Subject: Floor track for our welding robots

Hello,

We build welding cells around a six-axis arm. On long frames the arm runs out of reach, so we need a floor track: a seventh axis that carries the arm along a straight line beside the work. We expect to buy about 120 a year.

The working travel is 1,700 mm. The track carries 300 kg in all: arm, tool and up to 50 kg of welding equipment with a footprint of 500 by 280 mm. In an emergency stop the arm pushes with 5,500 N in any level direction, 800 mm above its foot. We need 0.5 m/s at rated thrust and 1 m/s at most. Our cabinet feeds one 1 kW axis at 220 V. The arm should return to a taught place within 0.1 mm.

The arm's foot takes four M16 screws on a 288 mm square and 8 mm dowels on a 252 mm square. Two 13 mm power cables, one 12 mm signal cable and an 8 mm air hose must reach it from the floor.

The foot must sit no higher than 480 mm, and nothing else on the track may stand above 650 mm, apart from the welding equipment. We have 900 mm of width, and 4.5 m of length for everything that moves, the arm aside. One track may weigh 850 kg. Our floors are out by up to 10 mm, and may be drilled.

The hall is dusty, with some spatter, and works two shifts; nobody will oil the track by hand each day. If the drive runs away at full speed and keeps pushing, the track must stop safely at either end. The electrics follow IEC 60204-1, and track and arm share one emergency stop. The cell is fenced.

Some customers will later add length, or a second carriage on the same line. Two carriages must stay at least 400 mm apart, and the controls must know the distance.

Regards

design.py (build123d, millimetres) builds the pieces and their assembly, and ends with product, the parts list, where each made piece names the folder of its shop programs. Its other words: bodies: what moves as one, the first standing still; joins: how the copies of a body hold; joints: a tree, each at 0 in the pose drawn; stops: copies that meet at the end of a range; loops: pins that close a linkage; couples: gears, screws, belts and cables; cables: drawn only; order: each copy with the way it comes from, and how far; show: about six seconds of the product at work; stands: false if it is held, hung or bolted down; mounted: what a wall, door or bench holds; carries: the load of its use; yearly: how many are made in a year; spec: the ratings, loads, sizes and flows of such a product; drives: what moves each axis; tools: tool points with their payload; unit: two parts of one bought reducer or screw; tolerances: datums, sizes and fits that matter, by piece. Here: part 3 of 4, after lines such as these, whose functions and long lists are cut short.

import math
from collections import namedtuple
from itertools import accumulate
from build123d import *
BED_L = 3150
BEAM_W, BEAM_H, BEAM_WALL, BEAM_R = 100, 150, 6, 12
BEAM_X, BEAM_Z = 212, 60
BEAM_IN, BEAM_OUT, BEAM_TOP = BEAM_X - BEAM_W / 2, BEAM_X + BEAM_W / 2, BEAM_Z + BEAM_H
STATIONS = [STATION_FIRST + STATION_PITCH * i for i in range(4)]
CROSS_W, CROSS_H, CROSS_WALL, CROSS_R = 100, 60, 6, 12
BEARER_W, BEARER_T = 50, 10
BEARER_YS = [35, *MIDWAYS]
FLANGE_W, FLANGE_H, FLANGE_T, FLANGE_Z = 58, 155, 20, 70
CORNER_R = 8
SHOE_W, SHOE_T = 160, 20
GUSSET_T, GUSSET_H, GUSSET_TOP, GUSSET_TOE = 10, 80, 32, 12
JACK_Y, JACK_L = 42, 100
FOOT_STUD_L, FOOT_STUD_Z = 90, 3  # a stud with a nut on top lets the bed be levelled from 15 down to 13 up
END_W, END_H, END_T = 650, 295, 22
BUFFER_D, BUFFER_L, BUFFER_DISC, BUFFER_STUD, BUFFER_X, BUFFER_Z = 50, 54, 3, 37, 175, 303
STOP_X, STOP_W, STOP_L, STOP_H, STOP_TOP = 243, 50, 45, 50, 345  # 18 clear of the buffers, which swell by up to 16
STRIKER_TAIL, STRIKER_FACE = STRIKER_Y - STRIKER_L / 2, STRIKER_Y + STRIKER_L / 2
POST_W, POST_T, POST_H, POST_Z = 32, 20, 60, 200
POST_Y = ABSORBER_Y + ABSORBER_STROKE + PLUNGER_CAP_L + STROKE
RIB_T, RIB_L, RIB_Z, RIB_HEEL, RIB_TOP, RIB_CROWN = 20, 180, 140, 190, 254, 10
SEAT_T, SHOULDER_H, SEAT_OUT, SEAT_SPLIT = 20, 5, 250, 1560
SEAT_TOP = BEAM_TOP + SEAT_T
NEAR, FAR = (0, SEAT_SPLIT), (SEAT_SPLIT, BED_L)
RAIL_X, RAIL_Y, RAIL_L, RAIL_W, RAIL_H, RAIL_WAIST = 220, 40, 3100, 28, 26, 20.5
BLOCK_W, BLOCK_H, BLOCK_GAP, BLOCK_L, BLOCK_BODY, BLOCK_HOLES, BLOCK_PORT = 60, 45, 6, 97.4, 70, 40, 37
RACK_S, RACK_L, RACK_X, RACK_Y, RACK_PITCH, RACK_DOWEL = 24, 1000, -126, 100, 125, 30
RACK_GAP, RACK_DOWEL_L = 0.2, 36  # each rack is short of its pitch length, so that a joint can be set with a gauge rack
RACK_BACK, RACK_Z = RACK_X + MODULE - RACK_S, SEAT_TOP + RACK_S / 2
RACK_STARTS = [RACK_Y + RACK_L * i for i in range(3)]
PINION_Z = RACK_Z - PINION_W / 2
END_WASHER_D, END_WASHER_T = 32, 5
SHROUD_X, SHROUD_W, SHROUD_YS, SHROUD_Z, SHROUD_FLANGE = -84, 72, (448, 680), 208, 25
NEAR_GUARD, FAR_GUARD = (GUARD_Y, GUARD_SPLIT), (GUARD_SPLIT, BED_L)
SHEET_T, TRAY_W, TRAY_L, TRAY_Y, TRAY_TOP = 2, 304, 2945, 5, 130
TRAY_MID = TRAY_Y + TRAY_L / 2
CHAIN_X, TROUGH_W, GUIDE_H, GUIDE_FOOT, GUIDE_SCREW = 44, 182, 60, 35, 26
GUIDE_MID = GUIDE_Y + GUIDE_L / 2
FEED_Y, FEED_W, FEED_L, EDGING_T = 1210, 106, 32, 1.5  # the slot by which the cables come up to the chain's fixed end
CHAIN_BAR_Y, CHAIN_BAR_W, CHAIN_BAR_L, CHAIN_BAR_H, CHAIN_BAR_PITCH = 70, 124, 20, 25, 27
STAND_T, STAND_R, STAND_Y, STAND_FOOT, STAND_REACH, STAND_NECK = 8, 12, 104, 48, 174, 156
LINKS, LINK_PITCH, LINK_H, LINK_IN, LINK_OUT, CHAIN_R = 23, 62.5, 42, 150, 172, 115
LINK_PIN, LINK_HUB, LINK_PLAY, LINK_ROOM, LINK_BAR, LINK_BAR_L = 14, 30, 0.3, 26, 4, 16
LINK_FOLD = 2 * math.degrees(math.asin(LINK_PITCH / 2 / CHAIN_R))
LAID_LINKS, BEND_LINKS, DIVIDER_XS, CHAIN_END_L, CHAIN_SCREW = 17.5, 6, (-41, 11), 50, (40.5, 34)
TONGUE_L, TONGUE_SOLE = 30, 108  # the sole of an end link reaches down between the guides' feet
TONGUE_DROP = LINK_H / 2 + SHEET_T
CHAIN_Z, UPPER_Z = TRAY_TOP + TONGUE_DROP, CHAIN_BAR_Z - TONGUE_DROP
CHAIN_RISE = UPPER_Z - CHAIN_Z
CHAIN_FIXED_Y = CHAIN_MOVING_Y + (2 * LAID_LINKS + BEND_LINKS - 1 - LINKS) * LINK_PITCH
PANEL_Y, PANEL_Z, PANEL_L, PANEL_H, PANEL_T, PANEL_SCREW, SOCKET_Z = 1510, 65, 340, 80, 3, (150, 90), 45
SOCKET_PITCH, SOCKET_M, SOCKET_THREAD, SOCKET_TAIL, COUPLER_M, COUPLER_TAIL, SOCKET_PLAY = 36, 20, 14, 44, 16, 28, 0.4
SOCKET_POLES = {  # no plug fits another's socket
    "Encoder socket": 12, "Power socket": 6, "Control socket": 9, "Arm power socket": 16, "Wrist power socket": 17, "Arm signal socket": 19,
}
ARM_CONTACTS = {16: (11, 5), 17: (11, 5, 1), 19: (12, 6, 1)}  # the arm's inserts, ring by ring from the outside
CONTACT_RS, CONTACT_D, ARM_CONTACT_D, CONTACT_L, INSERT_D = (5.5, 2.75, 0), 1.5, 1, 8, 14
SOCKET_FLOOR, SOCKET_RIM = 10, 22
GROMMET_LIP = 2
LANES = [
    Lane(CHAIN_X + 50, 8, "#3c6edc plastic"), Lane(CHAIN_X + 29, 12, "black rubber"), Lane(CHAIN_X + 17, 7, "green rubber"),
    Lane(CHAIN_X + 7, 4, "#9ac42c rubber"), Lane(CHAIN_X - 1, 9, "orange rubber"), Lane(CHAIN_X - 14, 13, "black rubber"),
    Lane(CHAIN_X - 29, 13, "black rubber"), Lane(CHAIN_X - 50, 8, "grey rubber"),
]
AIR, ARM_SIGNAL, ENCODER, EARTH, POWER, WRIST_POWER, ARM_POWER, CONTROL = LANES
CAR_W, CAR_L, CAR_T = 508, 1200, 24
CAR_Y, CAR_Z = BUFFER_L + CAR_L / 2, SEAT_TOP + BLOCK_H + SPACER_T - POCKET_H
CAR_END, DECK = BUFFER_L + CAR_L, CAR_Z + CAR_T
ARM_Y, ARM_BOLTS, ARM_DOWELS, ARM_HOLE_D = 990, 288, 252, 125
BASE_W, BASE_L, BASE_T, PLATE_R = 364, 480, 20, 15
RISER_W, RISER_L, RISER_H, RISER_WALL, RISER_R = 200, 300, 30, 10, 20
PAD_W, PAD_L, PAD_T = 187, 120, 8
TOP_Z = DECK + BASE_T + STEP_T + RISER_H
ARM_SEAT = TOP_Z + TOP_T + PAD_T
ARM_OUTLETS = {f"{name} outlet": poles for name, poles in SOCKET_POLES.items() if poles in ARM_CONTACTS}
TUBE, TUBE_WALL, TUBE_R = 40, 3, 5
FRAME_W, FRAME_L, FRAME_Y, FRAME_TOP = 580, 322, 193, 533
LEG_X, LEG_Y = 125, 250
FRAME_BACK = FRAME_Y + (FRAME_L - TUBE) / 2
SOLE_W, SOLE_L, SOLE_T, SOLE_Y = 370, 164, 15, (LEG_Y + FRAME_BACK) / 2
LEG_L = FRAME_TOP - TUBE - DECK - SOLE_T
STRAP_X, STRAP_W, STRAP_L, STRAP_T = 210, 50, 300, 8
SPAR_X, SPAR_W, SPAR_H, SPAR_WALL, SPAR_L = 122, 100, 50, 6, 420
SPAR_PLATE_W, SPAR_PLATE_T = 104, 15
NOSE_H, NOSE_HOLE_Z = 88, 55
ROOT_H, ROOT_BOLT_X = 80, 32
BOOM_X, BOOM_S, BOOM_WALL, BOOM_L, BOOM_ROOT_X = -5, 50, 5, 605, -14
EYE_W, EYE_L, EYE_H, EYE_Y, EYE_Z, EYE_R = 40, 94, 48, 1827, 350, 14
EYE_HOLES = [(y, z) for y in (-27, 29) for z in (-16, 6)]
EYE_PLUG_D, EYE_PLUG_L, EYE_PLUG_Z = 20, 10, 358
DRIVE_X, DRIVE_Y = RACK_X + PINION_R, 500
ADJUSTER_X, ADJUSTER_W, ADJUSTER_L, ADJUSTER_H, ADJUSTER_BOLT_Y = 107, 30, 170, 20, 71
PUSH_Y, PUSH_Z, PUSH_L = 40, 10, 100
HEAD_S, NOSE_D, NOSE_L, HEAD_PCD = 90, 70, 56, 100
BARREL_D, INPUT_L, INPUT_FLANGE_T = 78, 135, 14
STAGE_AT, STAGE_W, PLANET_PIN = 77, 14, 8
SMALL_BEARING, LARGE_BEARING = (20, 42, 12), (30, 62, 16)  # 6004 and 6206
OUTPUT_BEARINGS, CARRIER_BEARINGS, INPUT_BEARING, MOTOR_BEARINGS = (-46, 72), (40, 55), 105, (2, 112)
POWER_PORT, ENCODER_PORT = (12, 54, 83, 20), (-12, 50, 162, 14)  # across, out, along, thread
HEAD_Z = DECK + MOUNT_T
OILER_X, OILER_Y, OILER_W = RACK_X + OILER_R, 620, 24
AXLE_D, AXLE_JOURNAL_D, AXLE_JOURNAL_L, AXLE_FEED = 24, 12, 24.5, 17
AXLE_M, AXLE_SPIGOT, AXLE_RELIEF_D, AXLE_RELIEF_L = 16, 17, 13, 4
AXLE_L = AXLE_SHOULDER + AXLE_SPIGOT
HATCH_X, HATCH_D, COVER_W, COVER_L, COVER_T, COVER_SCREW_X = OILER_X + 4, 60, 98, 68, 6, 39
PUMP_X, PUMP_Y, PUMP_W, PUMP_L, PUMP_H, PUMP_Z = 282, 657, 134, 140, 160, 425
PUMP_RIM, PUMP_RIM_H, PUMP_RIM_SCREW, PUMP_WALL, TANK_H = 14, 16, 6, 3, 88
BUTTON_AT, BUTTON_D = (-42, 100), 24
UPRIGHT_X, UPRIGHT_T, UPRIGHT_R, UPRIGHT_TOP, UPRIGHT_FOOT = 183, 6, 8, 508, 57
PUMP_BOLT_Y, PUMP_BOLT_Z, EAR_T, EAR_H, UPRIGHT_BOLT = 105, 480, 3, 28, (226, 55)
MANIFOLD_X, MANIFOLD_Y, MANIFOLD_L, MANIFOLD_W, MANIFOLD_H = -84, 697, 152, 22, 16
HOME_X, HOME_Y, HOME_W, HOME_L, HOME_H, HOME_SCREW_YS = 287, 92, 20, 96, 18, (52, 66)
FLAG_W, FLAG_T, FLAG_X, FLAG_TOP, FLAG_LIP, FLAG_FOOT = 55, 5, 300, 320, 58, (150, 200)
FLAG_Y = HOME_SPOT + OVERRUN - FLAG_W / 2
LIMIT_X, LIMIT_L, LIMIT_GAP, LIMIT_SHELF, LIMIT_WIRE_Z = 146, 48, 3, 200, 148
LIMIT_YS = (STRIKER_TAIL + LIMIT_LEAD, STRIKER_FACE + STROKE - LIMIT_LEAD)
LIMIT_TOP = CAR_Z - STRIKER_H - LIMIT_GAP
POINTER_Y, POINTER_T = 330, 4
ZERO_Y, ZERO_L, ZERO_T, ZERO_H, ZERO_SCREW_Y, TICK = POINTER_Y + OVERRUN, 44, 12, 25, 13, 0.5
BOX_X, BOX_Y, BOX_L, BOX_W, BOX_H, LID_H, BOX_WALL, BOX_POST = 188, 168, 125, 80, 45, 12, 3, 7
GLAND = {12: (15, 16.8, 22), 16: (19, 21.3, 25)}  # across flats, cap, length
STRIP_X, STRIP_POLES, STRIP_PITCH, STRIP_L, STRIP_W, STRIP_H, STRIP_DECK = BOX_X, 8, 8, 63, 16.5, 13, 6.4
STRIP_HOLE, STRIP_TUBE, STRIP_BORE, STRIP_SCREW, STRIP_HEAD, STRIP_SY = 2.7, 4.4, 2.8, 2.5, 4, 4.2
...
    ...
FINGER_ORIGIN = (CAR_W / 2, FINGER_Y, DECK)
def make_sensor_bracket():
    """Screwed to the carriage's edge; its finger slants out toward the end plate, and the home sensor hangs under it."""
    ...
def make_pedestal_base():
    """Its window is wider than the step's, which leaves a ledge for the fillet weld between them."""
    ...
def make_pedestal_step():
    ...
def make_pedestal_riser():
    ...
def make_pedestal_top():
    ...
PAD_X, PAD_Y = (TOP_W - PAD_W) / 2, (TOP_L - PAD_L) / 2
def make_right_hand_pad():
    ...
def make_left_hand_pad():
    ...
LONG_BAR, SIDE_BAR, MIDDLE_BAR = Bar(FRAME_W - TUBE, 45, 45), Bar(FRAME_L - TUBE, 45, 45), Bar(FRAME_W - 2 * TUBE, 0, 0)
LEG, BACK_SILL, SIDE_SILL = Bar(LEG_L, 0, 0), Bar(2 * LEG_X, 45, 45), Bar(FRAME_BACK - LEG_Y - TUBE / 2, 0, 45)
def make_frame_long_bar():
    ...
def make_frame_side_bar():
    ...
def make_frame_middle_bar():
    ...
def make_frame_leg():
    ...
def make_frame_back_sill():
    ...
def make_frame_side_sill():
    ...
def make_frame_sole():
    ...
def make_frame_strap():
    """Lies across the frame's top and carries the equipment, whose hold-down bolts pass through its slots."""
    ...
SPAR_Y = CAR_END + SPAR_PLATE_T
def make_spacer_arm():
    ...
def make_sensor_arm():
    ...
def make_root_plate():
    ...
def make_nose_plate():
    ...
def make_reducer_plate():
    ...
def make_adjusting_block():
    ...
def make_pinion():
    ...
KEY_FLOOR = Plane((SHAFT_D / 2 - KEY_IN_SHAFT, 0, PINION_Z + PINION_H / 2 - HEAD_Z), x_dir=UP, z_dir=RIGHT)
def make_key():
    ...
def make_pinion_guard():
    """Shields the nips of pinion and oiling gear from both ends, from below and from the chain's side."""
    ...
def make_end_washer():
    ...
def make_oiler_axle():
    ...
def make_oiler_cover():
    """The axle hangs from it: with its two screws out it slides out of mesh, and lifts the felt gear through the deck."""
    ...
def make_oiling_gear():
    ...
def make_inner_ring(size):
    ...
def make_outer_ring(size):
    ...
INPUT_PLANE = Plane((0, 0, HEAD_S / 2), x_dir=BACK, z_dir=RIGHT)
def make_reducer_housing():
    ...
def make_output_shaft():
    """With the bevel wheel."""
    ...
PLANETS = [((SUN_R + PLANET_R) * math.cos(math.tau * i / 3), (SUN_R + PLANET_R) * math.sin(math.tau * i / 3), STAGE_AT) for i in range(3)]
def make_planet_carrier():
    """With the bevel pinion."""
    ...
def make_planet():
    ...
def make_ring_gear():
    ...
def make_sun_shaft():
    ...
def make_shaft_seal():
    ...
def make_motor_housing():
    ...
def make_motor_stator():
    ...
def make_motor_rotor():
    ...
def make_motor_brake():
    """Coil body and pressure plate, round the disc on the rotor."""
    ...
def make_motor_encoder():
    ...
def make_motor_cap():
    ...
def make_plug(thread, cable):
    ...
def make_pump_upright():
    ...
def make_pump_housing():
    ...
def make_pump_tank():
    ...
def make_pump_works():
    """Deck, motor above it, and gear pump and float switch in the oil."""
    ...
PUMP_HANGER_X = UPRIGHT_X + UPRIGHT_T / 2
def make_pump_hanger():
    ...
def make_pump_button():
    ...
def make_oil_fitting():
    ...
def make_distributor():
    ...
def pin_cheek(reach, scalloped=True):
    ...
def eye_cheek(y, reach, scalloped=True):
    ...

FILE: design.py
def make_chain_link():
    with BuildPart() as link:
        with BuildSketch(Plane.XZ.offset(-LINK_PITCH / 2)):  # cross bars, set in to pass the trough's screws, and dividers between power and signal
            Rectangle(LINK_OUT, LINK_ROOM + 2 * LINK_BAR)
            Rectangle(LINK_IN, LINK_ROOM, mode=Mode.SUBTRACT)
            with Locations([(-x, 0) for x in DIVIDER_XS]):
                Rectangle(2, LINK_ROOM)
        extrude(amount=LINK_BAR_L / 2, both=True)
        for half in (pin_cheek(LINK_PITCH), eye_cheek(LINK_PITCH, LINK_PITCH)):
            add([half, half.mirror(Plane.YZ)])
    return link.part


def chain_end(half, way):
    """An end link; its tongue lies on the outside of the bend."""
    with BuildPart() as end:
        with Locations((0, way * CHAIN_SCREW[1], -LINK_ROOM / 2)):
            Box(LINK_OUT, TONGUE_L, LINK_BAR, align=HANGING)
            Box(TONGUE_SOLE, TONGUE_L, TONGUE_DROP - LINK_ROOM / 2, align=HANGING)
        add([half, half.mirror(Plane.YZ)])
        cut_holes([clear(6, grid(pair(CHAIN_SCREW[0]), way * CHAIN_SCREW[1], 0), TONGUE_DROP)])
    return end.part


def make_chain_fixed_end():
    return chain_end(eye_cheek(0, CHAIN_END_L, False), -1)


def make_chain_moving_end():
    return chain_end(pin_cheek(CHAIN_END_L, False), 1)


def make_cable_clamp():
    """Strain relief on the tongue of an end link, and under the deck."""
    ways = [drilled(d, [(x - CHAIN_X, RELIEF_L / 2, LINK_ROOM / 2)], RELIEF_L, FRONT) for x, d, _ in LANES]
    return plate(CHAIN_BAR_W, RELIEF_L, LINK_ROOM, 2, ways + [clear(6, grid(pair(CHAIN_SCREW[0]), 0, LINK_ROOM), LINK_ROOM)])


def chain_folds(travel):
    """The angle at each pivot, from the fixed end on, with the carriage so far along. The bend lies toward the end plate."""
    laid, share = divmod(LAID_LINKS - travel / 2 / LINK_PITCH, 1)
    span = complex(2 * share - 1, CHAIN_RISE / LINK_PITCH)
    low, high = 0, LINK_FOLD
    for _ in range(40):
        fold = (low + high) / 2
        chord = math.sin(math.radians(BEND_LINKS * fold / 2)) / math.sin(math.radians(fold / 2))
        low, high = (fold, high) if chord > abs(span) else (low, fold)
    between = [fold] * (BEND_LINKS - 1)
    first = math.degrees(math.atan2(span.imag, span.real)) - sum(between) / 2
    bend = [first, *between, 180 - first - sum(between)]
    return [round(a, 4) for a in [0] * int(laid) + bend + [0] * LINKS][: LINKS + 1]


FOLDS = chain_folds(0)
LINK_SLOPES = list(accumulate(FOLDS))
LINK_WAYS = [Vector(0, -math.cos(math.radians(a)), math.sin(math.radians(a))) for a in LINK_SLOPES]
PIVOTS = list(accumulate((way * LINK_PITCH for way in LINK_WAYS[:-1]), initial=Vector(CHAIN_X, CHAIN_FIXED_Y, CHAIN_Z)))

# ---------------------------------------------------------------- Bought electrics

BOX_ORIGIN = (BOX_X, BOX_Y, DECK)
BOX_THREADS = about(BOX_ORIGIN, tapped(4, at(LID_SCREWS, z=DECK + BOX_H), 12), tapped(2.5, at(STRIP_SCREWS, z=DECK + 2 * BOX_WALL), 2 * BOX_WALL))
BOX_GLAND_HOLES = about(
    BOX_ORIGIN, *[Holes(mouths, way, m, BOX_WALL, True, m, BOX_WALL) for mouths, way, m in ((BACK_GLANDS, FRONT, 12), (SIDE_GLAND, LEFT, 12), (CONTROL_GLAND, RIGHT, 16))]
)


def box_room(z):
    with BuildSketch(Plane.XY.offset(z)) as room:
        Rectangle(BOX_L - 2 * BOX_WALL, BOX_W - 2 * BOX_WALL)
        with Locations(grid(pair(BOX_L / 2), pair(BOX_W / 2), 0)):
            RectangleRounded(4 * BOX_POST - 2, 4 * BOX_POST - 2, 5, mode=Mode.SUBTRACT)
    return room.sketch


def make_terminal_box():
    with BuildPart() as box:
        add(plate(BOX_L, BOX_W, BOX_H, 6))
        extrude(box_room(BOX_WALL), amount=BOX_H, mode=Mode.SUBTRACT)
        with Locations((STRIP_X - BOX_X, 0, BOX_WALL)):
            Box(STRIP_POLES * STRIP_PITCH, STRIP_W, BOX_WALL, align=STANDING)
        cut_holes(BOX_THREADS + BOX_GLAND_HOLES)
        cut_holes(about(BOX_ORIGIN, clear(5, BOX_SCREWS, BOX_WALL)))
    return box.part


def make_box_lid():
    with BuildPart() as lid:
        add(plate(BOX_L, BOX_W, LID_H, 6))
        fillet(lid.edges().group_by(Axis.Z)[-1], 2)
        extrude(box_room(0), amount=LID_H - 3, mode=Mode.SUBTRACT)
        cut_holes(about((BOX_X, BOX_Y, 0), counterbored(4, at(LID_SCREWS, z=LID_H), LID_H)))
    return lid.part


def make_strip_housing():
    mid = 1.2 + STRIP_TUBE / 2
    with BuildPart() as housing:
        with BuildSketch():
            Rectangle(STRIP_L - 2, STRIP_HOLE + 2.4)  # the web that joins the poles
        extrude(amount=2.5)
        with GridLocations(STRIP_PITCH, 1, STRIP_POLES, 1):
            Box(STRIP_PITCH - 1, STRIP_W, mid + STRIP_TUBE / 2 + 0.8, align=(Align.CENTER, Align.CENTER, Align.MIN))
            with Locations((0, -STRIP_SY), (0, STRIP_SY)):
                Cylinder(STRIP_HEAD / 2 + 1.05, STRIP_H, align=(Align.CENTER, Align.CENTER, Align.MIN))
        with GridLocations(STRIP_PITCH, 1, STRIP_POLES - 1, 1):
            Cylinder(STRIP_HOLE / 2, 3 * STRIP_H, mode=Mode.SUBTRACT)  # for the fixing screws, whose heads sit between the towers
        with GridLocations(STRIP_PITCH, 1, STRIP_POLES, 1):
            with Locations(Location((0, 0, mid), (90, 0, 0))):
                Cylinder(STRIP_TUBE / 2 + 0.03, STRIP_W + 1, mode=Mode.SUBTRACT)
            with Locations((0, -STRIP_SY, mid), (0, STRIP_SY, mid)):
                Cylinder(STRIP_SCREW / 2 + 0.5, STRIP_H, align=(Align.CENTER, Align.CENTER, Align.MIN), mode=Mode.SUBTRACT)
            with Locations((0, -STRIP_SY, mid + STRIP_TUBE / 2), (0, STRIP_SY, mid + STRIP_TUBE / 2)):
                Cylinder(STRIP_HEAD / 2 + 0.25, STRIP_H, align=(Align.CENTER, Align.CENTER, Align.MIN), mode=Mode.SUBTRACT)  # room for the head to come down
    return housing.part


def make_strip_tubes():
    with BuildPart() as tubes:
        with GridLocations(STRIP_PITCH, 1, STRIP_POLES, 1):
            with Locations(Location((0, 0, 1.2 + STRIP_TUBE / 2), (90, 0, 0))):
                Cylinder(STRIP_TUBE / 2, STRIP_W - 4)
                Cylinder(STRIP_BORE / 2, STRIP_W, mode=Mode.SUBTRACT)
            with Locations((0, -STRIP_SY, 1.2 + STRIP_TUBE / 2), (0, STRIP_SY, 1.2 + STRIP_TUBE / 2)):
                Cylinder(STRIP_SCREW / 2 + 0.03, STRIP_H, align=(Align.CENTER, Align.CENTER, Align.MIN), mode=Mode.SUBTRACT)
    return tubes.part


def make_strip_screws():
    tip = 1.2 + STRIP_TUBE / 2 + STRIP_BORE / 2
    with BuildPart() as screws:
        with GridLocations(STRIP_PITCH, 1, STRIP_POLES, 1):
            with Locations((0, -STRIP_SY, tip), (0, STRIP_SY, tip)):
                Cylinder(STRIP_SCREW / 2, STRIP_H - 1.5 - tip, align=(Align.CENTER, Align.CENTER, Align.MIN))
            with Locations((0, -STRIP_SY, STRIP_H - 1.5), (0, STRIP_SY, STRIP_H - 1.5)):
                Cylinder(STRIP_HEAD / 2, 0.7 * STRIP_SCREW, align=(Align.CENTER, Align.CENTER, Align.MAX))
                Box(STRIP_HEAD + 1, 0.8, 1.8, mode=Mode.SUBTRACT)
    return screws.part


def make_gland(m, cable):
    flats, cap, length = GLAND[m]
    with BuildPart() as gland:
        with BuildSketch():
            RegularPolygon(flats / 2, 6, major_radius=False)
        extrude(amount=3.5)
        add(turned((0, -8), (m / 2, -8), (m / 2, 5.5), (cap / 2, 5.5), (cap / 2, length - 6), (0.4 * flats, length), (0, length)))
        Hole(cable / 2)
    return gland.part


def make_deck_grommet():
    r, lip = CABLE_HOLE_D / 2, GROMMET_LIP
    return turned((r - 3, -lip), (r + lip, -lip), (r + lip, 0), (r, 0), (r, CAR_T), (r + lip, CAR_T), (r + lip, CAR_T + lip), (r - 3, CAR_T + lip))


def make_panel_socket(poles, outlet=False):
    """An inlet has pins. An outlet stays live with its plug out, so its contacts lie sunk in the insulator, to IEC 60204-1."""
    with BuildPart() as socket:
        add(stepped(-SOCKET_TAIL, (18, -SOCKET_THREAD), (SOCKET_M, 0), (27, 4), (23, SOCKET_RIM)))
        add(stepped(SOCKET_FLOOR, (18, SOCKET_RIM)), mode=Mode.SUBTRACT)
        with BuildSketch(Plane.XY.offset(SOCKET_FLOOR)):
            if outlet:
                Circle(INSERT_D / 2)
            for r, count in zip(CONTACT_RS, ARM_CONTACTS.get(poles, [poles])):
                with PolarLocations(r, count):
                    Circle((ARM_CONTACT_D if poles in ARM_CONTACTS else CONTACT_D) / 2, mode=Mode.SUBTRACT if outlet else Mode.ADD)
        extrude(amount=CONTACT_L)
        with Locations((0, 9, SOCKET_FLOOR)):  # key
            Box(2, 3, SOCKET_RIM - SOCKET_FLOOR, align=STANDING)
    return socket.part


def make_limit_socket():
    with BuildPart() as socket:
        add(stepped(-COUPLER_TAIL, (14, -SOCKET_THREAD), (COUPLER_M, 0), (12, 15)))
        add(hexagon(19, 4))
        add(stepped(6, (9, 15)), mode=Mode.SUBTRACT)
        with Locations((0, 0, 6)), PolarLocations(2.5, 4, 45):
            Cylinder(0.5, 6, align=STANDING)
        with Locations((0, 4.5, 6)):  # key
            Box(1.5, 2, 9, align=STANDING)
    return socket.part


def make_air_coupler():
    with BuildPart() as coupler:
        add(stepped(-COUPLER_TAIL, (14, -SOCKET_THREAD), (COUPLER_M, 0), (14, 12)))
        add(hexagon(19, 6))
        add(stepped(-COUPLER_TAIL, (AIR.d, -10), (AIR.d - 2, -6), (AIR.d, 12)), mode=Mode.SUBTRACT)
    return coupler.part


def make_limit_switch():
    return stepped(-LIMIT_L, (10, 6 - LIMIT_L), (12, -4), (10.5, 0))


def make_home_sensor():
    with BuildPart() as sensor:
        add(plate(HOME_W, HOME_L, HOME_H, 3))
        chamfer(sensor.faces().filter_by(Axis.Z).edges(), 1)
        cut_holes(about((HOME_X, HOME_Y, 0), clear(4, at(HOME_SCREWS, z=0), HOME_H, UP)._replace(sink=(8, 2))))
    return sensor.part

def make_distance_sensor():
    with BuildPart() as sensor:
        with BuildSketch() as plan:
            Rectangle(EYE_W, EYE_L, align=(Align.MIN, Align.CENTER))
            fillet(plan.vertices().group_by(Axis.X)[-1].sort_by(Axis.Y)[-1], EYE_R)
            fillet(plan.vertices().group_by(Axis.X)[-1].sort_by(Axis.Y)[0], CORNER_R)
        extrude(amount=EYE_H / 2, both=True)
        fillet([edge for edge in sensor.edges().group_by(Axis.Z)[-1] if edge.center().X > 1], 6)
        cut_holes([clear(6, [(0, y, z) for y, z in EYE_HOLES], EYE_W, RIGHT)])
        cut_holes([drilled(14, grid((EYE_W - EYE_R) / 2, EYE_L / 2, pair(9)), 2, FRONT)])  # lenses
    return sensor.part


def make_sensor_gland():
    """The round cable entry on the sensor's near face; its lead leaves downward."""
    with BuildPart() as gland:
        Cylinder(EYE_PLUG_D / 2, EYE_PLUG_L, align=STANDING)
        fillet(gland.edges().sort_by(Axis.Z)[-1], 2)
        cut_holes([drilled(LEAD_D, [(0, 0, EYE_PLUG_L / 2)], EYE_PLUG_D, FRONT)])
    return gland.part


LUG_T, LUG_L = 1, 22


def make_earth_lug():
    with BuildPart() as lug:
        with BuildSketch():
            Circle(6)
            Rectangle(5, LUG_L, align=(Align.CENTER, Align.MIN))
            Circle(3.2, mode=Mode.SUBTRACT)
        extrude(amount=LUG_T)
        add(Plane((0, 0, 3.2), z_dir=BACK) * ring(LEAD_D, 6, LUG_L - 10, LUG_L))
    return lug.part


def make_clip_band():
    r, b = CLIP_D / 2 + CLIP_LINER + CLIP_T / 2, CLIP_BEND + CLIP_T / 2  # to the middle of the band: the loop, the upper leg's bend
    zl, zu = r + CLIP_T / 2, 1.5 * CLIP_T + 0.2
    fall = math.asin((zl - zu - b) / (r + b))
    xb = (r + b) * math.cos(fall)
    deg = math.degrees(fall)
    with BuildPart() as band:
        with BuildLine(Plane.XZ) as path:
            Line((CLIP_END, CLIP_T / 2), (0, CLIP_T / 2))
            CenterArc((0, zl), r, -90, -270 - deg)
            CenterArc((xb, zu + b), b, 180 - deg, 90 + deg)
            Line((xb, zu), (CLIP_END, zu))
        with BuildSketch(Plane(origin=(CLIP_END, 0, CLIP_T / 2), x_dir=(0, 1, 0), z_dir=(-1, 0, 0))):
            Rectangle(CLIP_W, CLIP_T)
        sweep(path=path.line)
        with Locations((CLIP_HX, 0)):
            Cylinder(CLIP_HOLE / 2, 10, mode=Mode.SUBTRACT)
        fillet(band.edges().filter_by(Axis.Z).group_by(Axis.X)[-1], 0.4 * CLIP_W)  # the legs' rounded ends
    return band.part


def make_clip_liner():
    r = CLIP_D / 2 + CLIP_LINER  # the band's inside
    zl = r + CLIP_T
    with BuildPart() as liner:
        with BuildSketch(Plane.YZ) as channel:  # a channel that grips the band's edges
            with Locations((0, (CLIP_T + CLIP_LINER - 0.8) / 2)):
                Rectangle(CLIP_WIDE, CLIP_T + CLIP_LINER + 0.8)
            with Locations((0, CLIP_T / 2)):
                Rectangle(CLIP_W + 0.1, CLIP_T + 0.1, mode=Mode.SUBTRACT)
            with Locations((0, -0.5)):
                Rectangle(CLIP_W - 4, 1.2, mode=Mode.SUBTRACT)
        extrude(amount=CLIP_RUN)
        revolve(channel.sketch, axis=Axis((0, 0, zl), (0, 1, 0)), revolution_arc=CLIP_ARC)
        split(bisect_by=Plane.XY)  # the screw presses the lips flat on the face below
    return liner.part


# ---------------------------------------------------------------- Fasteners


def shank(m, length):
    return [(0, -length), (m / 2 - 0.12 * min(m, 5), -length), (m / 2, 0.12 * min(m, 5) - length)]


def socketed(profile, key, top, depth):
    with BuildPart() as screw:
        add(turned(*profile))
        with BuildSketch(Plane.XY.offset(top)):
            RegularPolygon(key / 2, 6, major_radius=False)
        extrude(amount=-depth, mode=Mode.SUBTRACT)
    return screw.part


def make_cap_screw(m, length):
    r = METRIC[m].head / 2
    return socketed([*shank(m, length), (m / 2, 0), (r, 0), (r, 0.9 * m), (r - 0.09 * m, m), (0, m)], METRIC[m].key, m, 0.55 * m)


def make_button_screw(m, length):
    d, h, key = BUTTON_HEAD[m]
    return socketed([*shank(m, length), (m / 2, 0), (d / 2, 0), (d / 2, 0.15 * h), (0.42 * d, 0.6 * h), (0.26 * d, h), (0, h)], key, h, 0.6 * h)


def make_countersunk_screw(m, length):
    return socketed([*shank(m, length), (m / 2, (m - COUNTERSINK_D) / 2), (COUNTERSINK_D / 2, 0), (0, 0)], 4, 0, 2.6)


def hexagon(flats, height):
    r = flats / 2
    with BuildPart() as part:
        with BuildSketch():
            RegularPolygon(r, 6, major_radius=False)
        extrude(amount=height)
        add(turned((0, 0), (0.96 * r, 0), (1.2 * r, 0.14 * r), (1.2 * r, height - 0.14 * r), (0.96 * r, height), (0, height)), mode=Mode.INTERSECT)
    return part.part


def make_hex_bolt(m, length):
    with BuildPart() as bolt:
        add(hexagon(METRIC[m].flats, METRIC[m].hex_h))
        add(turned(*shank(m, length), (m / 2, 0), (0, 0)))
    return bolt.part


def make_stud(m, length):
    with BuildPart() as stud:
        Cylinder(m / 2, length, align=HANGING)
        chamfer(stud.edges().filter_by(GeomType.CIRCLE), 1)
    return stud.part


def make_nut(m, flats=None, height=None):
    with BuildPart() as nut:
        add(hexagon(flats or METRIC[m].flats, height or METRIC[m].nut_h))
        Hole(m / 2)
    return nut.part


def make_lock_nut(m):
    r, h = METRIC[m].flats / 2, METRIC[m].nut_h
    with BuildPart() as nut:
        add(make_nut(m))
        add(turned((m / 2, h), (0.94 * r, h), (0.8 * r, h + 0.3 * m), (m / 2, h + 0.3 * m)))
    return nut.part


def make_washer(m):
    return ring(*WASHER[m][:2], 0, WASHER[m][2])


def make_lock_washer():
    return ring(*LOCK_WASHER[:2], 0, LOCK_WASHER[2])


def make_dowel(d, length):
    with BuildPart() as pin:
        Cylinder(d / 2, length, align=STANDING)
        chamfer(pin.edges().filter_by(GeomType.CIRCLE), 0.6)
    return pin.part


def make_pull_dowel():
    with BuildPart() as pin:
        add(make_dowel(6, RACK_DOWEL_L))
        cut_holes([tapped_blind(4, [(0, 0, RACK_DOWEL_L)], 6)])
    return pin.part


# ---------------------------------------------------------------- Assembly


def put(part, points, way=UP, lift=0):
    """A copy at each point with its z along way, lifted that way by so much."""
    across = BACK if way in (LEFT, RIGHT) else RIGHT
    return [Plane(p, x_dir=across, z_dir=way).offset(lift).location * part for p in points]


def outward(part, points):
    """A copy at each point with its +x away from the bed's centre line."""
    return [Pos(p) * Rot(0, 0, 180 * (p[0] < 0)) * part for p in points]


def at_both_ends(part, lane):
    """A coupler on the bed's panel, and its twin under the arm."""
    return put(part, [SOCKETS[lane]], RIGHT) + put(part, [ARM_SOCKETS[lane]])


HEAD = Pos(DRIVE_X, DRIVE_Y, HEAD_Z)
INPUT = HEAD * INPUT_PLANE.location
MOTOR = INPUT * Pos(0, 0, INPUT_L)
MOTOR_CASE = MOTOR * Rot(0, 0, -90)  # its sockets face the pedestal
ABOUT_FACE = Rot(0, 0, 180)
LUGS = [Pos(BED_EARTH) * ABOUT_FACE, Plane(SITE_EARTH, x_dir=FRONT, z_dir=RIGHT).location, Pos(DECK_EARTH) * Rot(180, 0, 0)]
CABLE_CLAMPS = at(at(FIXED_END_SCREWS[:1], z=CHAIN_Z - LINK_ROOM / 2) + MOVING_END_SCREWS[:1] + LOOM_SCREWS[: len(LOOM_YS)], x=CHAIN_X)
EYE_PLUG = (BOOM_X + EYE_W / 2 - 1, EYE_Y - EYE_L / 2, EYE_PLUG_Z)
STRIP = Pos(STRIP_X, BOX_Y, DECK + 2 * BOX_WALL)
CLIPS = [Pos(p) * Rot(180 * (p[2] < DECK), 0, 180 * (p[0] > 0)) for p in DECK_CLIPS + UNDER_CLIPS]
CLIPS += [Plane(p, x_dir=UP, z_dir=way).location for points, way in ((WEB_CLIPS, LEFT), (BOOM_CLIPS, RIGHT)) for p in points]
PORT_WAYS = [-1 if y > CAR_Y else 1 for _, y, _ in BLOCKS]  # the far blocks have their oil port toward the middle
BLOCK_PORTS = [(x, y + way * BLOCK_L / 2, z + BLOCK_PORT) for (x, y, z), way in zip(BLOCKS, PORT_WAYS)]
OILER_PORT = (OILER_X, OILER_Y, SEAT_TOP + AXLE_L)
OILER_FEED = (OILER_X, OILER_Y + AXLE_JOURNAL_D / 2 - 1, SEAT_TOP + AXLE_FEED)
BAR_Z, SILL_Z = FRAME_TOP - TUBE / 2, DECK + SOLE_T + TUBE / 2
GUSSETS = grid(pair(BEAM_OUT), [y for s in STATIONS for y in pair((SHOE_W - GUSSET_T) / 2, s)], BEAM_Z)

if __name__ == "__main__":
    switch_nut = make_nut(12, 17, 4)
    small_inner, small_outer = make_inner_ring(SMALL_BEARING), make_outer_ring(SMALL_BEARING)
    small_places = [HEAD * Pos(0, 0, OUTPUT_BEARINGS[1])] + [INPUT * Pos(0, 0, z) for z in CARRIER_BEARINGS]
    large_places = [HEAD * Pos(0, 0, OUTPUT_BEARINGS[0]), INPUT * Pos(0, 0, INPUT_BEARING)]
    block, link, fitting, gland = make_guide_block(), make_chain_link(), make_oil_fitting(), make_gland(12, LEAD_D)
    band, liner, gland_nut = make_clip_band(), make_clip_liner(), make_nut(12, 15, 4)
    sockets = {name: make_panel_socket(poles) for name, poles in SOCKET_POLES.items()}
    outlets = {name: make_panel_socket(poles, outlet=True) for name, poles in ARM_OUTLETS.items()}
    socket_nut, coupler_nut = make_nut(SOCKET_M, 24, 4), make_nut(COUPLER_M, 19, 4)
    big_washer, sheet_screw, small_screw = make_washer(16), make_button_screw(6, 12), make_button_screw(5, 10)
    chain_screw = make_cap_screw(6, 45)
    assembly = Compound(children=[
        Pos(-BEAM_X, 0, BEAM_Z + BEAM_H / 2) * make_left_beam(),  # Left beam-1
        Pos(BEAM_X, 0, BEAM_Z + BEAM_H / 2) * make_right_beam(),  # Right beam-1
        *put(make_cross_member(), grid(0, STATIONS, TRAY_TOP - SHEET_T - CROSS_H / 2)),  # Cross member
        *put(make_tray_bearer(), grid(0, BEARER_YS, TRAY_TOP - SHEET_T - BEARER_T)),  # Tray bearer
        Pos(seat_origin(-1, NEAR)) * make_near_left_seat(),  # Near left seat-1
        Pos(seat_origin(-1, FAR)) * make_far_left_seat(),  # Far left seat-1
        Pos(seat_origin(1, NEAR)) * make_near_right_seat(),  # Near right seat-1
        Pos(seat_origin(1, FAR)) * make_far_right_seat(),  # Far right seat-1
        *outward(make_joint_flange(), grid(pair(BEAM_OUT), (FLANGE_T / 2, BED_L - FLANGE_T / 2), FLANGE_Z)),  # Joint flange
        *outward(make_foot_bracket(), grid(pair(BEAM_OUT), STATIONS, BEAM_Z - SHOE_T)),  # Foot bracket
        *outward(make_foot_gusset(), GUSSETS),  # Foot gusset
        Pos(BEAM_IN, POST_Y + POST_T, RIB_Z) * make_stop_rib(),  # Stop rib-1
        Pos(BEAM_IN - POST_W / 2, POST_Y + POST_T / 2, POST_Z) * make_stop_post(),  # Stop post-1
        *put(make_cap_screw(8, 20), RIB_SCREWS, LEFT),  # Stop rib screw
        *outward(make_foot_plate(), at(FOOT_BOLTS, z=0)),  # Foot plate
        *put(make_hex_bolt(20, JACK_L), JACKS),  # Levelling screw
        *put(make_nut(20), at(JACKS, z=BEAM_Z)),  # Levelling nut
        *put(big_washer, FOOT_BOLTS),  # Foot washer
        *put(make_stud(16, FOOT_STUD_L), at(FOOT_BOLTS, z=FOOT_STUD_Z + FOOT_STUD_L)),  # Foot bolt
        *put(make_nut(16), FOOT_BOLTS, lift=WASHER[16][2]),  # Foot nut
        Pos(0, 0, BEAM_Z) * make_end_plate(),  # End plate-1
        *put(big_washer, END_BOLTS, FRONT),  # End plate washer
        *put(make_cap_screw(16, 65), END_BOLTS, FRONT, WASHER[16][2]),  # End plate bolt
        *put(make_nut(16), at(END_BOLTS, y=FLANGE_T), BACK),  # End plate nut
        *put(make_hex_bolt(16, 60), JOINT_BOLTS, BACK),  # Joint bolt
        *put(make_nut(16), JOINT_BOLTS, FRONT, FLANGE_T),  # Joint nut
        *put(make_washer(8), BONDING_BOLT, LEFT),  # Bonding washer
        *put(make_hex_bolt(8, 16), BONDING_BOLT, LEFT, WASHER[8][2]),  # Bonding bolt
        *put(make_stop_block(), grid(pair(STOP_X), 0, STOP_TOP)),  # Stop block
        *put(make_cap_screw(6, 55), STOP_SCREWS, BACK),  # Stop block screw
        *put(make_buffer(), BUFFERS, BACK),  # Buffer
        *put(make_buffer_stud(), BUFFERS, BACK),  # Buffer stud
        *put(make_washer(12), BUFFERS, FRONT, END_T),  # Buffer washer
        *put(make_nut(12), BUFFERS, FRONT, END_T + WASHER[12][2]),  # Buffer nut
        *put(make_rail(), grid(pair(RAIL_X), RAIL_Y, SEAT_TOP)),  # Rail
        *put(make_cap_screw(8, 25), RAIL_SCREWS),  # Rail screw
        *put(make_rail_clamp(), CLAMPS),  # Rail clamp
        *put(make_countersunk_screw(6, 16), CLAMP_SCREWS),  # Clamp screw
        *put(make_rack(), grid(RACK_X, RACK_STARTS, RACK_Z)),  # Rack
        *put(make_cap_screw(6, 25), RACK_SCREWS),  # Rack screw
        *put(make_pull_dowel(), RACK_DOWELS),  # Rack dowel
        Pos(guard_origin(NEAR_GUARD)) * make_rack_guard(),  # Rack guard-1
        Pos(guard_origin(FAR_GUARD)) * make_far_rack_guard(),  # Far rack guard-1
        *put(small_screw, GUARD_SCREWS),  # Guard screw
        Pos(0, TRAY_MID, TRAY_TOP - SHEET_T) * make_tray(),  # Tray-1
        Pos(CHAIN_X, FEED_Y, TRAY_TOP - SHEET_T) * make_tray_grommet(),  # Tray grommet-1
        Pos(CHAIN_X - TROUGH_W / 2, GUIDE_MID, TRAY_TOP) * make_left_guide(),  # Left guide-1
        Pos(CHAIN_X + TROUGH_W / 2, GUIDE_MID, TRAY_TOP) * make_right_guide(),  # Right guide-1
        Pos(CHAIN_X + TROUGH_W / 2, TRAY_Y + TRAY_L, TRAY_TOP) * make_guide_tab(),  # Guide tab-1
        *put(sheet_screw, TRAY_SCREWS),  # Tray screw
        Pos(BEAM_OUT, PANEL_Y, PANEL_Z) * make_socket_panel(),  # Socket panel-1
        *put(sheet_screw, PANEL_SCREWS, RIGHT),  # Panel screw
        Pos(0, ARM_Y, DECK) * make_arm_socket_plate(),  # Arm socket plate-1
        *put(small_screw, ARM_PANEL_SCREWS),  # Socket plate screw
        *put(sockets["Encoder socket"], [SOCKETS[ENCODER]], RIGHT),  # Encoder socket
        *put(sockets["Power socket"], [SOCKETS[POWER]], RIGHT),  # Power socket
        *put(sockets["Control socket"], [SOCKETS[CONTROL]], RIGHT),  # Control socket
        *put(sockets["Arm power socket"], [SOCKETS[ARM_POWER]], RIGHT),  # Arm power socket
        *put(sockets["Wrist power socket"], [SOCKETS[WRIST_POWER]], RIGHT),  # Wrist power socket
        *put(sockets["Arm signal socket"], [SOCKETS[ARM_SIGNAL]], RIGHT),  # Arm signal socket
        *put(outlets["Arm power socket outlet"], [ARM_SOCKETS[ARM_POWER]]),  # Arm power socket outlet
        *put(outlets["Wrist power socket outlet"], [ARM_SOCKETS[WRIST_POWER]]),  # Wrist power socket outlet
        *put(outlets["Arm signal socket outlet"], [ARM_SOCKETS[ARM_SIGNAL]]),  # Arm signal socket outlet
        *at_both_ends(make_air_coupler(), AIR),  # Air coupler
        *put(make_limit_socket(), LIMIT_SOCKETS, RIGHT),  # Limit socket
        *put(socket_nut, LARGE_SOCKETS, LEFT, PANEL_T) + put(socket_nut, LARGE_ARM_SOCKETS, DOWN, PANEL_T),  # Socket nut
        *put(coupler_nut, SMALL_SOCKETS, LEFT, PANEL_T) + put(coupler_nut, SMALL_ARM_SOCKETS, DOWN, PANEL_T),  # Coupler nut
        *put(make_switch_cleat(), grid(BEAM_IN, LIMIT_YS, LIMIT_SHELF)),  # Switch cleat
        *put(small_screw, CLEAT_SCREWS, LEFT),  # Cleat screw
        *put(make_limit_switch(), grid(LIMIT_X, LIMIT_YS, LIMIT_TOP)),  # Overtravel switch
        *put(switch_nut, grid(LIMIT_X, LIMIT_YS, LIMIT_SHELF)) + put(switch_nut, grid(LIMIT_X, LIMIT_YS, LIMIT_SHELF), DOWN, SHEET_T),  # Switch nut
        Pos(BEAM_OUT, FLAG_Y, FLAG_FOOT[0]) * make_home_flag(),  # Home flag-1
        *put(sheet_screw, FLAG_SCREWS, RIGHT),  # Flag screw
        *put(make_zero_block(), grid(SEAT_OUT, ZERO_Y, BEAM_TOP + ZERO_H / 2), RIGHT),  # Zero block
        *put(make_cap_screw(5, 16), ZERO_SCREWS, RIGHT),  # Zero block screw
        Pos(PIVOTS[0]) * ABOUT_FACE * make_chain_fixed_end(),  # Chain fixed end-1
        *[Pos(p) * ABOUT_FACE * Rot(a, 0, 0) * link for p, a in zip(PIVOTS[:-1], LINK_SLOPES)],  # Chain link
        Pos(PIVOTS[-1]) * ABOUT_FACE * Rot(180, 0, 0) * make_chain_moving_end(),  # Chain moving end-1
        *put(make_cable_clamp(), CABLE_CLAMPS),  # Cable clamp
        *put(chain_screw, FIXED_END_SCREWS) + put(chain_screw, MOVING_END_SCREWS, DOWN),  # Chain screw
        *put(make_cap_screw(6, 35), LOOM_SCREWS, DOWN),  # Cable clamp screw
        *[place * make_earth_lug() for place in LUGS],  # Earth lug
        *[place * Pos(0, 0, LUG_T) * make_lock_washer() for place in LUGS],  # Earth lock washer
        *[place * Pos(0, 0, LUG_T + LOCK_WASHER[2]) * sheet_screw for place in LUGS],  # Earth screw
        Pos(CHAIN_BAR_ORIGIN) * make_chain_bar(),  # Chain bar-1
        *put(make_countersunk_screw(6, 16), CHAIN_BAR_SCREWS),  # Chain bar screw
        *[Pos(p) * Rot(0, 0, 180 * (way < 0)) * block for p, way in zip(BLOCKS, PORT_WAYS)],  # Guide block
        *[Pos(p) * Rot(-90 * way, 0, 0) * fitting for p, way in zip(BLOCK_PORTS, PORT_WAYS)] + put(fitting, [OILER_PORT]),  # Oil fitting
        *outward(make_block_spacer(), at(BLOCKS, z=SEAT_TOP + BLOCK_H)),  # Block spacer
        *put(make_cap_screw(6, 20), SPACER_SCREWS, DOWN),  # Spacer screw
        Pos(CAR_ORIGIN) * make_carriage_plate(),  # Carriage plate-1
        *put(make_cap_screw(8, 40), BLOCK_SCREWS),  # Block screw
        *put(make_buffer_pad(), BUFFER_PADS, DOWN),  # Buffer pad
        *put(make_cap_screw(8, 20), BUFFER_PAD_SCREWS, DOWN),  # Buffer pad screw
        Pos(STRIKER_ORIGIN) * make_striker(),  # Striker-1
        *put(make_cap_screw(10, 30), STRIKER_SCREWS),  # Striker screw
        *put(make_dowel(10, 40), STRIKER_DOWELS),  # Striker dowel
        *put(make_absorber_body(), ABSORBER, BACK),  # Absorber body
        *put(make_absorber_plunger(), ABSORBER, BACK),  # Absorber plunger
        *put(make_absorber_lock_ring(), at(ABSORBER, y=STRIKER_TAIL), FRONT),  # Absorber lock ring
        Pos(OILER_X, OILER_Y, SEAT_TOP) * make_oiler_axle(),  # Oiler axle-1
        Pos(OILER_X, OILER_Y, SEAT_TOP) * make_oiling_gear(),  # Oiling gear-1
        *put(make_washer(6), AXLE_TIP, DOWN),  # Oiler washer
        *put(sheet_screw, AXLE_TIP, DOWN, WASHER[6][2]),  # Oiler screw
        Pos(HATCH_X, OILER_Y, DECK) * make_oiler_cover(),  # Oiler cover-1
        *put(make_nut(AXLE_M, height=8), at(AXLE_TIP, z=DECK + COVER_T)),  # Axle nut
        *put(make_cap_screw(5, 16), COVER_SCREWS),  # Cover screw
        Pos(SHROUD_X, SHROUD_YS[0], CAR_Z) * make_pinion_guard(),  # Pinion guard-1
        *put(small_screw, SHROUD_SCREWS, DOWN),  # Pinion guard screw
        Pos(DRIVE_X, DRIVE_Y, DECK) * make_reducer_plate(),  # Reducer plate-1
        *put(make_washer(8), MOUNT_BOLTS),  # Mount washer
        *put(make_cap_screw(8, 30), MOUNT_BOLTS, lift=WASHER[8][2]),  # Mount bolt
        *put(make_cap_screw(6, 20), HEAD_SCREWS, DOWN),  # Reducer screw
        HEAD * make_reducer_housing(),  # Reducer housing-1
        HEAD * make_output_shaft(),  # Output shaft-1
        HEAD * Pos(0, 0, 1 - NOSE_L) * make_shaft_seal(),  # Shaft seal-1
        INPUT * make_planet_carrier(),  # Planet carrier-1
        *[INPUT * Pos(p) * make_planet() for p in PLANETS],  # Planet
        INPUT * Pos(0, 0, STAGE_AT) * make_ring_gear(),  # Ring gear-1
        INPUT * make_sun_shaft(),  # Sun shaft-1
        *[place * small_inner for place in small_places],  # Small bearing inner ring
        *[place * small_outer for place in small_places],  # Small bearing outer ring
        *[place * make_inner_ring(LARGE_BEARING) for place in large_places],  # Large bearing inner ring
        *[place * make_outer_ring(LARGE_BEARING) for place in large_places],  # Large bearing outer ring
        HEAD * KEY_FLOOR.location * make_key(),  # Key-1
        Pos(DRIVE_X, DRIVE_Y, PINION_Z) * make_pinion(),  # Pinion-1
        *put(make_end_washer(), grid(DRIVE_X, DRIVE_Y, PINION_Z), DOWN),  # End washer
        *put(make_cap_screw(8, 20), grid(DRIVE_X, DRIVE_Y, PINION_Z), DOWN, END_WASHER_T),  # Pinion screw
        MOTOR_CASE * make_motor_housing(),  # Motor housing-1
        MOTOR * make_motor_stator(),  # Motor stator-1
        MOTOR * make_motor_rotor(),  # Motor rotor-1
        *[MOTOR * Pos(0, 0, z) * small_inner for z in MOTOR_BEARINGS],  # Motor bearing inner ring
        *[MOTOR * Pos(0, 0, z) * small_outer for z in MOTOR_BEARINGS],  # Motor bearing outer ring
        MOTOR * make_motor_brake(),  # Motor brake-1
        MOTOR * make_motor_encoder(),  # Motor encoder-1
        MOTOR_CASE * make_motor_cap(),  # Motor cap-1
        *put(make_cap_screw(6, 20), MOTOR_SCREWS, RIGHT),  # Motor screw
        MOTOR_CASE * Pos(POWER_PORT[:3]) * Rot(180, 0, 0) * make_plug(POWER_PORT[3], POWER.d),  # Power plug-1
        MOTOR_CASE * Pos(ENCODER_PORT[:3]) * Rot(180, 0, 0) * make_plug(ENCODER_PORT[3], ENCODER.d),  # Encoder plug-1
        Pos(ADJUSTER_X, DRIVE_Y, DECK) * make_adjusting_block(),  # Adjusting block-1
        *put(make_cap_screw(10, 35), ADJUSTER_BOLTS),  # Adjusting block bolt
        *put(make_hex_bolt(8, PUSH_L), PUSH_SCREWS, RIGHT),  # Push screw
        *put(make_nut(8), at(PUSH_SCREWS, x=PULL_SCREW[0][0]), RIGHT),  # Push screw nut
        *put(make_cap_screw(8, PUSH_L), PULL_SCREW, RIGHT),  # Pull screw
        Pos(0, ARM_Y, DECK) * make_pedestal_base(),  # Pedestal base-1
        Pos(0, ARM_Y, DECK + BASE_T) * make_pedestal_step(),  # Pedestal step-1

        Pos(0, ARM_Y, TOP_Z - RISER_H) * make_pedestal_riser(),  # Pedestal riser-1
        Pos(0, ARM_Y, TOP_Z) * make_pedestal_top(),  # Pedestal top-1
        *[Pos(0, ARM_Y, ARM_SEAT - PAD_T) * Rot(0, 0, a) * Pos(PAD_X, PAD_Y) * make_right_hand_pad() for a in (0, 180)],  # Right hand pad
        *[Pos(0, ARM_Y, ARM_SEAT - PAD_T) * Rot(0, 0, a) * Pos(-PAD_X, PAD_Y) * make_left_hand_pad() for a in (0, 180)],  # Left hand pad
        *put(big_washer, PEDESTAL_BOLTS),  # Pedestal washer
        *put(make_cap_screw(16, 45), PEDESTAL_BOLTS, lift=WASHER[16][2]),  # Pedestal bolt
        *put(make_dowel(8, 30), PEDESTAL_DOWELS),  # Pedestal dowel
        Pos(0, SOLE_Y, DECK) * make_frame_sole(),  # Frame sole-1
        *[Pos(x, LEG_Y, DECK + SOLE_T + LEG_L / 2) * Rot(0, 90, 0) * make_frame_leg() for x in pair(LEG_X)],  # Frame leg
        *[Pos(x, FRAME_BACK - SIDE_SILL.length / 2, SILL_Z) * Rot(0, 180 * (x > 0), 90) * make_frame_side_sill() for x in pair(LEG_X)],  # Frame side sill
        Pos(0, FRAME_BACK, SILL_Z) * make_frame_back_sill(),  # Frame back sill-1
        Pos(0, LEG_Y, BAR_Z) * make_frame_middle_bar(),  # Frame middle bar-1
        *[Pos(0, FRAME_Y, BAR_Z) * Rot(0, 0, a) * Pos(0, LONG_BAR.length / 2) * make_frame_side_bar() for a in (90, -90)],  # Frame side bar
        *[Pos(0, FRAME_Y, BAR_Z) * Rot(0, 0, a) * Pos(0, SIDE_BAR.length / 2) * make_frame_long_bar() for a in (180, 0)],  # Frame long bar
        *put(make_frame_strap(), grid(pair(STRAP_X), FRAME_Y, FRAME_TOP)),  # Frame strap
        *put(make_cap_screw(10, 35), SOLE_BOLTS),  # Frame bolt
        *put(make_root_plate(), grid(ROOT_XS, SPAR_Y, CAR_Z + ROOT_H / 2), FRONT),  # Root plate
        *put(make_spacer_arm(), grid(pair(SPAR_X), SPAR_Y + SPAR_L, DECK), FRONT),  # Spacer arm
        *put(make_nose_plate(), grid(pair(SPAR_X), SPAR_Y + SPAR_L + SPAR_PLATE_T, DECK + NOSE_H / 2), FRONT),  # Nose plate
        Pos(BOOM_X, SPAR_Y, DECK) * Rot(0, -90, 0) * make_sensor_arm(),  # Sensor arm-1
        *put(make_cap_screw(10, 35), ROOT_BOLTS, BACK),  # Root bolt
        Pos(BOOM_X, EYE_Y, EYE_Z) * make_distance_sensor(),  # Distance sensor-1
        *put(make_sensor_gland(), [EYE_PLUG], FRONT),  # Sensor gland
        *put(make_cap_screw(6, 55), EYE_SCREWS, LEFT),  # Distance sensor screw
        *put(make_lock_nut(6), EYE_SCREWS, RIGHT, BOOM_WALL + EYE_W),  # Distance sensor nut
        Pos(CHAIN_X, STAND_Y, DECK) * make_cable_stand(),  # Cable stand-1
        *put(make_cap_screw(8, 20), STAND_BOLTS),  # Stand bolt
        Pos(PLATE_ORIGIN) * make_cable_plate(),  # Cable plate-1
        *put(make_cap_screw(8, 16), PLATE_SCREWS),  # Cable plate screw
        Pos(UPRIGHT_X, PUMP_Y, DECK) * make_pump_upright(),  # Pump upright-1
        *put(make_cap_screw(8, 20), UPRIGHT_BOLTS),  # Upright bolt
        Pos(PUMP_X, PUMP_Y, PUMP_Z) * make_pump_housing(),  # Pump housing-1
        Pos(PUMP_X, PUMP_Y, PUMP_Z) * make_pump_tank(),  # Pump tank-1
        Pos(PUMP_X, PUMP_Y, PUMP_Z) * make_pump_works(),  # Pump works-1
        Pos(PUMP_HANGER_X, PUMP_Y, PUMP_BOLT_Z) * make_pump_hanger(),  # Pump hanger-1
        *put(make_pump_button(), grid(PUMP_X + BUTTON_AT[0], PUMP_Y - PUMP_L / 2, PUMP_Z + BUTTON_AT[1]), FRONT),  # Pump button
        *put(make_button_screw(4, PUMP_RIM_H), RIM_SCREWS),  # Pump rim screw
        *put(make_cap_screw(8, 35), PUMP_BOLTS, LEFT),  # Pump bolt
        *put(make_lock_nut(8), PUMP_BOLTS, RIGHT, UPRIGHT_T + EAR_T),  # Pump nut
        Pos(MANIFOLD_X, MANIFOLD_Y, DECK) * make_distributor(),  # Distributor-1
        *put(make_cap_screw(5, 25), MANIFOLD_SCREWS),  # Distributor screw
        Pos(FINGER_ORIGIN) * make_sensor_bracket(),  # Sensor bracket-1
        *put(make_cap_screw(5, 12), FINGER_SCREWS, RIGHT),  # Sensor bracket screw
        Pos(HOME_X, HOME_Y, DECK - HOME_H) * make_home_sensor(),  # Home sensor-1
        *put(make_cap_screw(4, 20), HOME_SCREWS, DOWN),  # Home sensor screw
        Pos(CAR_W / 2, POINTER_Y, CAR_Z + CAR_T / 2) * make_pointer(),  # Pointer-1
        *put(small_screw, POINTER_SCREWS, RIGHT),  # Pointer screw
        Pos(BOX_ORIGIN) * make_terminal_box(),  # Terminal box-1
        Pos(BOX_X, BOX_Y, DECK + BOX_H) * make_box_lid(),  # Box lid-1
        *put(make_cap_screw(5, 12), BOX_SCREWS),  # Box screw
        *put(make_cap_screw(4, 16), LID_SCREWS),  # Lid screw
        STRIP * make_strip_housing(),  # Terminal strip-1
        STRIP * make_strip_tubes(),  # Terminal tubes-1
        STRIP * make_strip_screws(),  # Terminal screws-1
        *put(make_cap_screw(2.5, 10), STRIP_SCREWS),  # Strip screw
        *put(gland, BACK_GLANDS, BACK) + put(gland, SIDE_GLAND, RIGHT),  # Gland
        *put(gland_nut, BACK_GLANDS, FRONT, BOX_WALL) + put(gland_nut, SIDE_GLAND, LEFT, BOX_WALL),  # Gland nut
        *put(make_gland(16, CONTROL.d), CONTROL_GLAND, LEFT),  # Control gland
        *put(coupler_nut, CONTROL_GLAND, RIGHT, BOX_WALL),  # Control gland nut
        *put(make_deck_grommet(), at([MOTOR_RISE], z=CAR_Z)),  # Deck grommet
        *[place * band for place in CLIPS],  # Clip band
        *[place * liner for place in CLIPS],  # Clip liner
        *put(small_screw, DECK_CLIP_SCREWS) + put(small_screw, UNDER_CLIP_SCREWS, DOWN) + put(small_screw, WEB_CLIP_SCREWS, LEFT),  # Clip screw
        *put(small_screw, BOOM_CLIP_SCREWS, RIGHT),  # Clip screw
    ])

# ---------------------------------------------------------------- Pieces

STEEL = "mild steel S235"
GREY, OLIVE, BLACK, ZINC = "#cfcecd paint", "#a8a47c paint", "blackened steel", "zinc steel"  # olive: rust preventive on machined faces
GUIDES = "profile rail and carriage 30, standard, 3100 long, three blocks, 38.7 kN"
CHAIN = "cable chain 26 x 150 inside, pitch 62.5, R115, with dividers and end brackets"
REDUCER = "right-angle planetary reducer, size 90, 20:1, 5 arcmin, 120 N m rated, 216 N m peak"
SERVO = "AC servo motor 1 kW 220 V, 80 flange, 3.18 N m at 3000 rpm, 6000 rpm top, with thermal protector, 24 V brake of 3.8 N m and 17-bit multi-turn encoder"
PUMP = "electric oil lubricator 1.5 l, 24 V 25 W, with level switch"
BUFFER = "polyurethane buffer 50 x 54, 90 Shore A, 25 kN at 23 mm, bonded to a steel disc with M12 stud"
SHOCK_ABSORBER = "hydraulic emergency shock absorber M36 x 1.5, stroke 50, 750 J, with lock ring"
BOX = "die-cast terminal box 125 x 80 x 57"
EYE = "photoelectric distance sensor 24 V, 2 m"
TERMINALS = "terminal strip, 8 poles, 2.5 mm2, 450 V, 24 A"
P_CLIP = "P-clip 4 mm, band 12 wide, rubber-lined steel, M5"


def made(finish, *names, material=STEEL):
    return {name: {"folder": name.lower().replace(" ", "_"), "material": material, "finish": finish} for name in names}


def standard(size, *names, finish=BLACK):
    return {name: {"bought": size, "finish": finish} for name in names}


def unit(name, material, finish, grams, threads=()):
    return {"bought": name, "material": material, "finish": finish, "grams": grams, **({"threads": threads} if threads else {})}


def thread(male, d, pitch, start, way, length):
    return [{"male": male, "d": d, "pitch": pitch, "from": list(start), "to": list(Vector(start) + Vector(way) * length)}]


def threads_of(sets, pitch=None):
    return [t for s in sets for p in s.points for t in thread(False, s.thread, pitch or METRIC[s.thread].pitch, p, s.along, s.thread_depth)]


def panel_thread(m):
    return thread(True, m, 1.5, (0, 0, 0), DOWN, SOCKET_THREAD)


def terminal_threads(male, length):
    poles = [STRIP_PITCH * (i - (STRIP_POLES - 1) / 2) for i in range(STRIP_POLES)]
    return [t for p in grid(poles, pair(STRIP_SY), 4.8) for t in thread(male, STRIP_SCREW, METRIC[STRIP_SCREW].pitch, p, UP, length)]


PIECES = {
    **made(GREY, "Left beam", "Right beam", "Joint flange", "Stop rib", "Stop post", "End plate", material="structural steel S355"),
    **made(
        GREY, "Cross member", "Tray bearer", "Foot bracket", "Foot gusset", "Pinion guard", "Arm socket plate", "Far rack guard",
        "Stop block", "Rack guard", "Tray", "Left guide", "Right guide", "Guide tab", "Socket panel", "Switch cleat", "Home flag", "Chain bar",
        "Adjusting block", "Pedestal base", "Pedestal step", "Pedestal riser", "Pedestal top", "Frame sole", "Frame leg", "Frame side sill",
        "Frame back sill", "Frame middle bar", "Frame side bar", "Frame long bar", "Frame strap", "Root plate", "Spacer arm", "Nose plate", "Sensor arm",
        "Cable stand", "Cable plate", "Pump upright", "Sensor bracket",
    ),
    **made(OLIVE, "Near left seat", "Far left seat", "Near right seat", "Far right seat", "Rail clamp", "Carriage plate", "Right hand pad", "Left hand pad"),
    **made("#34342f paint", "Foot plate"),
    **made(BLACK, "Zero block", "Block spacer", "Striker", "Buffer pad", "Reducer plate", "End washer", "Oiler axle", "Oiler cover"),
    **made(ZINC, "Pointer"),
    **standard("ISO4017 M20x100", "Levelling screw"),
    **standard("ISO4032 M20", "Levelling nut"),
    **standard("ISO7089 M16", "Foot washer", "End plate washer", "Pedestal washer"),
    **standard("ROD M16x90", "Foot bolt"),
    **standard("ISO4032 M16", "Foot nut", "End plate nut"),
    **standard("ISO4035 M16", "Axle nut", finish=ZINC),
    **standard("ISO4017 M16x60", "Joint bolt", finish=ZINC),
    **standard("ISO4032 M16", "Joint nut", finish=ZINC),
    **standard("ISO4762 M16x65", "End plate bolt"),
    **standard("ISO4762 M16x45", "Pedestal bolt"),
    **standard("ISO7089 M12", "Buffer washer", finish=ZINC),
    **standard("ISO4032 M12", "Buffer nut", finish=ZINC),
    **standard("ISO4762 M10x35", "Adjusting block bolt", "Frame bolt", "Root bolt"),
    **standard("ISO4762 M10x30", "Striker screw"),
    **standard("ISO4017 M8x100", "Push screw"),
    **standard("ISO4762 M8x100", "Pull screw"),
    **standard("ISO4762 M8x40", "Block screw"),
    **standard("ISO4762 M8x35", "Pump bolt"),
    **standard("ISO4762 M8x30", "Mount bolt"),
    **standard("ISO4762 M8x25", "Rail screw", finish=ZINC),
    **standard("ISO4762 M8x20", "Pinion screw", "Stand bolt", "Upright bolt", "Buffer pad screw", "Stop rib screw"),
    **standard("ISO4762 M8x16", "Cable plate screw"),
    **standard("ISO4017 M8x16", "Bonding bolt", finish=ZINC),
    **standard("ISO7089 M8", "Bonding washer", finish=ZINC),
    **standard("ISO7089 M8", "Mount washer"),
    **standard("ISO4032 M8", "Push screw nut"),
    **standard("ISO7040 M8", "Pump nut"),
    **standard("ISO4762 M6x55", "Stop block screw", "Distance sensor screw"),
    **standard("ISO4762 M6x45", "Chain screw"),
    **standard("ISO4762 M6x35", "Cable clamp screw"),
    **standard("ISO4762 M6x25", "Rack screw"),
    **standard("ISO4762 M6x20", "Reducer screw", "Motor screw", "Spacer screw"),
    **standard("ISO7040 M6", "Distance sensor nut", finish=ZINC),
    **standard("ISO10642 M6x16", "Chain bar screw", finish=ZINC),
    **standard("ISO10642 M6x16", "Clamp screw"),
    **standard("ISO7380 M6x12", "Tray screw", "Panel screw", "Flag screw", "Earth screw", "Oiler screw", finish=ZINC),
    **standard("ISO4762 M5x25", "Distributor screw"),
    **standard("ISO4762 M5x16", "Zero block screw", "Cover screw"),
    **standard("ISO4762 M5x12", "Box screw", "Sensor bracket screw"),
    **standard("ISO7380 M5x10", "Guard screw", "Cleat screw", "Pointer screw", "Clip screw", "Pinion guard screw", "Socket plate screw"),
    **standard("ISO4762 M4x20", "Home sensor screw"),
    **standard("ISO4762 M4x16", "Lid screw", finish=ZINC),
    **standard("ISO4762 M2.5x10", "Strip screw", finish=ZINC),
    **standard("ISO2338 10x40", "Striker dowel", finish="ground steel"),
    **standard("ISO2338 8x30", "Pedestal dowel", finish="ground steel"),
    **standard("GLAND M12", "Gland", finish="light grey plastic"),
    **standard("GLAND M16", "Control gland", finish="light grey plastic"),
    "Rack dowel": unit("pull dowel ISO8735 6 x 36, tapped M4", "steel", "ground steel", 7),
    "Oiler washer": unit("large washer ISO7093 M6, 18 x 1.6", "steel", ZINC, 3),
    "Key": unit("parallel key DIN6885 A 8 x 7 x 32, steel C45", "steel C45", "bright steel", 13),
    "Buffer": unit(BUFFER, "polyurethane", "#f4683c plastic", 110),
    "Buffer stud": unit(BUFFER, "steel", ZINC, 75, thread(True, 12, 1.75, (0, 0, 0), DOWN, BUFFER_STUD)),
